**Kick-off: idler roller for belt conveyors**

Builders of small conveyors and of packing and labelling machines keep asking us for an undriven roller that guides and tensions a belt without marking it. We need an idler roller turned only by the belt. Plan on 2,000 a year, in lots of one or two hundred.

**What it fits**
- A fixed 20 mm shaft, ground to g6, between two frame plates. The fitter slides the roller on by hand.
- Two shaft collars, 25 mm across, one at each end. The roller takes up 230 mm between them; the fitter adds 0.2 to 0.5 mm of end float.
- The belt runs 30 mm from the shaft axis, so the tread is 60 mm across, within 0.2 mm.
- The belt is 200 mm wide and may wander 10 mm either way.

**What it must do**
- Carry 1,500 N spread across the belt, plus 100 N of side push in either direction.
- Run at up to 2 m/s for 20,000 hours without greasing.
- Sag less than 0.1 mm between its supports at full load, or the belt will not track.
- Run out no more than 0.15 mm at the tread.
- Resist turning with no more than 0.1 N·m about the shaft at full load.
- Weigh under 1 kg, because belts start and stop often and must not scuff on it.
- Work from -10 to 60 °C in dry rooms with cardboard dust.
- Leave no marks on the belt or on cartons.
- Allow worn items to be renewed without scrapping the whole roller.

**Who makes it**
We are a general roller and machine-parts maker, with milling, turning, welding, sheet metal and elastomer work in house. Outside suppliers cover castings, forgings, extrusions, mouldings, heat treatment, plating and standard machine elements.

## Design

**What the belt asks of the supports**

The worst radial case is the full 1,500 N with the belt 10 mm off centre. If the supports sit near the ends, 218 mm apart, the nearer one takes 1,500 × 119 / 218 = 819 N. The side push acts at the tread, 30 mm from the axis, and adds 100 × 30 / 218 = 14 N. That makes 833 N.

At 2 m/s a 60 mm roller turns 2 / (π × 0.06) = 10.6 times a second, or 38,200 times an hour. Over 20,000 hours that is 764 million turns.

For strength and stiffness I rate the roller at 2,000 N, taken as a point load at mid-span. This is harsher than the same load spread by the belt. Life is worked at the brief's load.

**Rolling on a shaft that stands still**

Plain bushes would be simplest. With a friction coefficient of 0.1 they drag with 1,500 × 0.1 × 0.010 m = 1.5 N·m, fifteen times the limit. Ball bearings it is.

Three common sizes fit a 20 mm shaft:
- The slim 61904, 37 mm across and rated about 6.4 kN, lasts (6,400 / 833)³ = 454 million turns, or 12,000 hours. Too short.
- The 6204 is 47 mm across. With 3 mm of metal round it, only 3.5 mm is left for an elastic cover.
- The 6004 is 42 mm across, 12 mm wide and rated 9.4 kN. It lasts (9,400 / 833)³ = 1,437 million turns, or about 37,600 hours.

I take two 6004ZZ. Their steel shields keep coarse dust out and grease in without the drag of rubbing seals.

They sit flush with the ends, so the 25 mm collars touch the 26.6 mm inner rings directly. Bearings set further in would need spacers to reach the collars. A spacer between the inner rings would let a fitter clamp them, but the collars leave end float, so I omit it.

**Dividing 60 mm between metal and cover**

The seat is 42 mm across. About 3 mm of metal round it gives a 48 mm core, which leaves 6 mm of cover. A 10 mm cover would leave a 40 mm core, smaller than the bearing.

A steel core of this shape has a volume of 147 cm³ and weighs 1.15 kg, over the limit by itself. A thin steel tube with separate bearing housings could meet the mass, but it adds two pieces and two joints, and the seats would still need boring after joining. One aluminium 6061-T6 tube does the whole job at 0.40 kg.

Its bore is 38 mm, so the wall is 5 mm in the middle and 4.5 mm under the grooves that key the cover. At the groove edge nearest mid-span, the 2,000 N point load gives 1,000 × (109 - 8.5) = 100,500 N·mm over a section modulus of 5,840 mm³, or 17 MPa. Even tripled for the sharp groove corners, that stays below the alloy's fatigue strength of about 95 MPa. Bending sags it 2,000 × 218³ / (48 × 69,000 × 137,000) = 0.046 mm, and shear adds about 0.015 mm.

**Shoulders that take the side push**

Each seat is 12 mm deep and ends at a shoulder left by the 38 mm bore. The shoulder touches only the outer ring, whose face starts at 37.4 mm, and clears the shield.

When the belt pushes the roller sideways, the collar at the leading end holds that inner ring back. The balls then press the outer ring onto its shoulder, never out of its seat. No circlip is needed.

**Keeping steel rings tight in warm aluminium**

The load keeps its direction while the outer rings turn, so a loose ring would creep in its seat. Between 20 and 60 °C the aluminium outgrows the steel by 11.4 × 10⁻⁶ × 42 × 40 = 0.019 mm.

An average N7 seat holds an average ring with only 0.015 mm of interference, so it would let go. P7 would do for average parts, but its loosest seat holds the smallest ring by only 0.006 mm, and that ring could creep above about 32 °C. I choose S6, bored to 41.954 mm with limits of 0.008 mm either way. The loosest pair then starts 0.027 mm tight and keeps 0.008 mm at 60 °C.

The tight fit squeezes the bearing's internal play. The tightest pair grows from 0.054 to 0.068 mm of interference at -10 °C, and about a quarter of that, 0.017 mm, comes off the play. Class C3 can start with as little as 0.013 mm and would then be preloaded, so I order class C4, which starts with at least 0.020 mm.

**A tread that grips without marking**

Bare metal would slip and mark. Rubber is a fair alternative, but it wears faster and dark grades can leave streaks. I choose cast polyurethane of 90 Shore A: firm enough to limit flattening and heat, still elastic enough to grip quietly.

The cover runs the full 230 mm. Its edges have 0.5 mm chamfers so that they do not tear, which leaves 229 mm of tread for a belt that can sweep 220 mm.

Primer bonds the cover to the core. Ten grooves, 3 mm wide and 0.5 mm deep at a 20 mm pitch, also key it against side push. The outermost ends 11.5 mm short of the seats, so none thins the metal round a bearing.

**Making it in lots of a hundred or two**

*Core.* Extruded tube, 50 mm across with a 6 mm wall, is sawn, faced, turned outside and grooved. Its bore stays as extruded. Both seats are bored from the same turned outside so that they line up. Each mouth has a 30-degree lead-in, 0.3 mm a side, and each shoulder corner a 0.5 mm radius to clear the bearing's 0.6 mm. The outside is then blasted and primed with the seats capped.

*Cover.* An injection tool for each roller size does not suit these lots. Polyurethane is poured round the core in an open tube mould instead, with about 1 mm of stock a side and spare length at both ends. The core stands on a mandrel that fits its bearing seats and stays on it for turning. The tread therefore runs true to the seats, wherever the core stood in the mould.

*Bearings.* Bought complete.

**Order of assembly**

1. Finish and prime the core.
2. Cast, cure and turn the cover.
3. Remove the mandrel, then clean and gauge the seats.
4. Try both bearings on a 19.993 mm plug and set aside any that does not slide on by hand.
5. Press in the first bearing to its shoulder, pushing on the outer ring only.
6. Turn the roller over and press in the second.
7. Spin it on a test shaft and check run-out.

The bearings come last, so they see neither oven heat nor blasting grit.

**Check against the brief**

- *Shaft:* met, by trying every bearing. Unsorted, the fit runs from 0.020 mm loose to 0.003 mm tight, so an extreme pair would need a light push. Every bearing is therefore tried before pressing on a 19.993 mm plug, the thickest shaft that g6 allows, and any that does not slide on by hand goes to other work.
- *Collars and 230 mm length:* met; 25 mm collars clear the shields.
- *Tread 60 mm within 0.2 mm:* drawn at 60 mm; to be tested on the first lot.
- *Belt width and wander:* met, 229 mm of tread for 220 mm.
- *Load and side push:* met in the core, 17 MPa at 2,000 N. The cover's heating at 2 m/s is to be tested.
- *Life:* met for bearing fatigue, 37,600 hours; grease and cover wear are to be tested. At 2,000 N, full speed and with the belt off centre, the bearings would last only about 16,000.
- *Sag:* met, about 0.06 mm at 2,000 N.
- *Run-out:* to be tested. Mandrel play, the lathe and the bearings' own error all add to it.
- *Drag:* to be tested; I expect about 0.05 N·m.
- *Mass:* met, about 0.83 kg.
- *Temperature:* met at -10 °C; not yet shown in 60 °C air. The loosest ring is still 0.008 mm tight at 60 °C, but the running cover adds heat, and at 20 + 0.027 / (11.4 × 10⁻⁶ × 42) = 76 °C it would come free. The seats' temperature must be measured at full load and speed in 60 °C air before release; if it can reach 76 °C, the seat fit must change. The tightest, in a bearing of least play, leaves 0.020 - 0.017 = 0.003 mm of play at -10 °C.
- *Dust:* to be tested. The shields stop coarse dust but are not watertight.
- *No marks:* to be tested on customers' belts and cartons.
- *Renewal:* to be tested. A bearing is driven out, and spoilt, with a slim bar through the opposite one. The cover can be turned off and recast once both bearings are out. How well the seats then grip new bearings is not yet known. Driving out rings held this tightly must be tried before release. New bearings must again be class C4 and pass the plug.
- *Volume:* not yet shown. The process needs no injection tool for each size, but the number of moulds and mandrels for a lot of 200 has to be worked out from the cure time; not costed.

One trade-off stays with the fitter: without a spacer, nuts must never clamp the inner rings together.

design.py (build123d, millimetres) builds the pieces and their assembly, and ends with product, the parts list, where each made piece names the folder of its shop programs. Its other words: bodies: what moves as one, the first standing still; joins: how the copies of a body hold; joints: a tree, each at 0 in the pose drawn; order: each copy with the way it comes from, and how far; show: about six seconds of the product at work; stands: false if it is held, hung or bolted down; mounted: what a wall, door or bench holds; part_of: the larger machine; in_place: wound, tied or threaded where it sits; carries: the load of its use; yearly: how many are made in a year; spec: the ratings, loads, sizes and flows of such a product; turn: leaves its place by turning; tolerances: datums, sizes and fits that matter, by piece.

FILE: design.py
"""Idler roller 60 x 230: a polyurethane cover on an aluminium core, turning on two 6004ZZ bearings."""
from build123d import *


ROLLER_D = 60
LENGTH = 230
COVER_CHAMFER = 0.5

# Deep groove ball bearing 6004ZZ to ISO 15; its bore takes the machine's 20 g6 shaft
BORE = 20
BEARING_D = 42
BEARING_W = 12
BEARING_CORNER = 0.6
INNER_RING_D = 26.6
RECESS_D = 37.4
RECESS_DEPTH = 1.6
OUTER_LAND_D = 35
PITCH_D = (BORE + BEARING_D) / 2
BALL_D = 6.35
BALL_PLAY = 0.04

SHIELD_T = 0.3
SHIELD_GAP = 0.2  # to the inner ring
SHIELD_SUNK = 0.3  # below the faces of the rings
SHIELD_FLAT_D = 33
SHIELD_FOOT_D = 35
RIM_W = 0.8
NOTCHES = 11
NOTCH_W = 0.5

CORE_D = 48
CORE_BORE = 38  # leaves shoulders that touch the outer rings only
INTERFERENCE = 0.046  # holds the turning outer rings in the thin aluminium wall and leaves the balls play
SEAT_D = BEARING_D - INTERFERENCE  # housing seat for 6004, 42 S6 (ISO 286)
SEAT_LIMITS = [-0.008, 0.008]  # the band of 42 S6 about the seat as drawn
SEAT_CORNER = 0.5  # clears the bearing's corner
LEAD_W = 0.3  # lead-in for pressing, a side
LEAD_ANGLE = 30  # to the axis
GROOVES = 10  # key the cover against side thrust, between the seats
GROOVE_PITCH = 20
GROOVE_W = 3
GROOVE_D = 47

AXIS_Z = ROLLER_D / 2
BEARING_X = (LENGTH - BEARING_W) / 2  # flush with the ends
SHIELD_X = BEARING_W / 2 - RECESS_DEPTH  # from the bearing's middle
RATED_LOAD = 2000  # newtons, spread along the cover


def make_cover():
    """Tread of 90 Shore A polyurethane, cast on the grooved and primed core."""
    with BuildPart() as cover:
        Cylinder(ROLLER_D / 2, LENGTH)
        chamfer(cover.edges().filter_by(GeomType.CIRCLE), COVER_CHAMFER)
        Hole(GROOVE_D / 2)
        add(make_core(), mode=Mode.SUBTRACT)
    return cover.part


def make_core():
    """Aluminium tube with a bearing seat in each end and shallow grooves under the cover."""
    with BuildPart() as core:
        Cylinder(CORE_D / 2, LENGTH)
        with Locations(*core.faces().filter_by(Plane.XY)):
            CounterSinkHole(SEAT_D / 2, SEAT_D / 2 + LEAD_W, BEARING_W, 2 * LEAD_ANGLE)
        shoulders = core.faces().filter_by(Plane.XY).sort_by(Axis.Z)[1:3]
        fillet(shoulders.edges(), SEAT_CORNER)
        Hole(CORE_BORE / 2)
        with BuildSketch(Plane.XZ):
            with Locations((GROOVE_D / 2, 0)), GridLocations(0, GROOVE_PITCH, 1, GROOVES):
                Rectangle((CORE_D - GROOVE_D) / 2, GROOVE_W, align=(Align.MIN, Align.CENTER))
        revolve(axis=Axis.Z, mode=Mode.SUBTRACT)
    return core.part


def make_bearing_outer_ring():
    with BuildPart() as ring:
        Cylinder(BEARING_D / 2, BEARING_W)
        fillet(ring.edges().filter_by(GeomType.CIRCLE), BEARING_CORNER)
        with Locations(*ring.faces().filter_by(Plane.XY)):
            CounterBoreHole(OUTER_LAND_D / 2, RECESS_D / 2, RECESS_DEPTH)
        Torus(PITCH_D / 2, BALL_D / 2 + BALL_PLAY, mode=Mode.SUBTRACT)  # raceway
    return ring.part


def make_bearing_inner_ring():
    with BuildPart() as ring:
        Cylinder(INNER_RING_D / 2, BEARING_W)
        Hole(BORE / 2)
        fillet(ring.edges().filter_by(GeomType.CIRCLE).group_by(SortBy.RADIUS)[0], BEARING_CORNER)
        Torus(PITCH_D / 2, BALL_D / 2)  # balls and cage
    return ring.part


def make_bearing_shield():
    """Dished steel shield; its notched rim is rolled into the outer ring's recess."""
    top = RECESS_DEPTH - SHIELD_SUNK
    lip, flat, foot, edge = INNER_RING_D / 2 + SHIELD_GAP, SHIELD_FLAT_D / 2, SHIELD_FOOT_D / 2, RECESS_D / 2
    with BuildPart() as shield:
        with BuildSketch(Plane.XZ) as section:
            Polygon((lip, top), (lip, top - SHIELD_T), (flat - SHIELD_T / 2, top - SHIELD_T), (foot - SHIELD_T / 2, 0),
                    (edge, 0), (edge, top), (edge - RIM_W, top), (edge - RIM_W, SHIELD_T), (foot, SHIELD_T), (flat, top),
                    align=None)
            fillet(section.vertices().group_by(Axis.Y)[-1].sort_by(Axis.X)[1:], SHIELD_T)
        revolve(axis=Axis.Z)
        with BuildSketch(Plane.XY.offset(SHIELD_T)):
            with PolarLocations(edge - RIM_W / 2, NOTCHES):
                Rectangle(RIM_W + SHIELD_T, NOTCH_W)
        extrude(amount=top, mode=Mode.SUBTRACT)
    return shield.part


if __name__ == "__main__":
    outer_ring, inner_ring, shield = make_bearing_outer_ring(), make_bearing_inner_ring(), make_bearing_shield()
    middle = Location((0, 0, AXIS_Z), (0, -90, 0))
    sides = [Rot(0, 0, 0), Rot(180, 0, 0)]
    seats = [middle * side * Pos(0, 0, BEARING_X) for side in sides]
    assembly = Compound(children=[
        middle * make_core(),  # Core-1
        middle * make_cover(),  # Cover-1
        *[seat * outer_ring for seat in seats],  # Bearing outer ring
        *[seat * inner_ring for seat in seats],  # Bearing inner ring
        *[seat * side * Pos(0, 0, SHIELD_X) * shield for seat in seats for side in sides],  # Bearing shield
    ])

BEARING = "deep groove ball bearing 6004ZZ C4 shielded, 20 x 42 x 12, 9.4 kN"  # C4 play for the tight seat
product = {
    "name": "Polyurethane-covered idler roller 60 x 230",
    "yearly": 2000,
    "part_of": "conveyor",
    "pieces": {
        "Core": {"folder": "core", "material": "aluminium 6061-T6", "finish": "aluminium"},
        "Cover": {"folder": "cover", "material": "cast polyurethane", "finish": "#9fd075 plastic"},
        "Bearing outer ring": {"bought": BEARING, "material": "bearing steel 100Cr6", "finish": "ground steel", "grams": 32},
        "Bearing inner ring": {"bought": BEARING, "material": "bearing steel 100Cr6", "finish": "ground steel", "grams": 35},
        "Bearing shield": {"bought": BEARING, "material": "steel DC01", "finish": "#bdb996 steel", "grams": 2},
    },
    "tolerances": {"Core": {
        "datums": [[SEAT_D / 2, 0, BEARING_X]],
        "features": [{"at": [SEAT_D / 2, 0, z], "size": SEAT_LIMITS} for z in (BEARING_X, -BEARING_X)],
    }},
    "bodies": {
        "inner rings": ["Bearing inner ring-1", "Bearing inner ring-2"],
        "roller": ["Core-1", "Cover-1", "Bearing outer ring-1", "Bearing outer ring-2",
                   "Bearing shield-1", "Bearing shield-2", "Bearing shield-3", "Bearing shield-4"],
    },
    "joins": [
        ["Cover-1", "Core-1", "overmould"],  # poured round the core and bonded by its primer
        ["Bearing outer ring-1", "Core-1", "press"],
        ["Bearing outer ring-2", "Core-1", "press"],
    ],
    "joints": [{"name": "turn", "type": "hinge", "on": "inner rings", "moves": "roller", "at": [0, 0, AXIS_Z], "axis": [1, 0, 0]}],
    "order": [
        {"put": ["Core-1"]},
        {"put": ["Cover-1"], "in_place": "poured"},
        {"put": ["Bearing outer ring-1", "Bearing inner ring-1", "Bearing shield-1", "Bearing shield-2"],
         "from": [-1, 0, 0], "travel": 2 * BEARING_W},
        {"put": ["Bearing outer ring-2", "Bearing inner ring-2", "Bearing shield-3", "Bearing shield-4"],
         "from": [1, 0, 0], "travel": 2 * BEARING_W},
    ],
    "show": [{"move": {"turn": 720}, "seconds": 6, "steady": True}],
    "stands": False,
    # The inner rings slide on the machine's fixed shaft, whose collars leave 0.2 to 0.5 of end float
    "mounted": ["Bearing inner ring-1", "Bearing inner ring-2"],
    "carries": [{"on": ["Cover-1"], "newtons": RATED_LOAD}],
    "spec": {
        "size": [LENGTH, ROLLER_D, ROLLER_D],
        "grams": 830,
        "mates": [["Bearing inner ring-1", "bearing 6004"], ["Bearing inner ring-2", "bearing 6004"],
                  ["Core-1", "housing seat 6004"]],
        "loads": [{"on": "Cover-1", "newtons": RATED_LOAD, "way": [0, 0, -1], "at": [0, 0, ROLLER_D]}],  # spread load taken at mid-span
    },
}
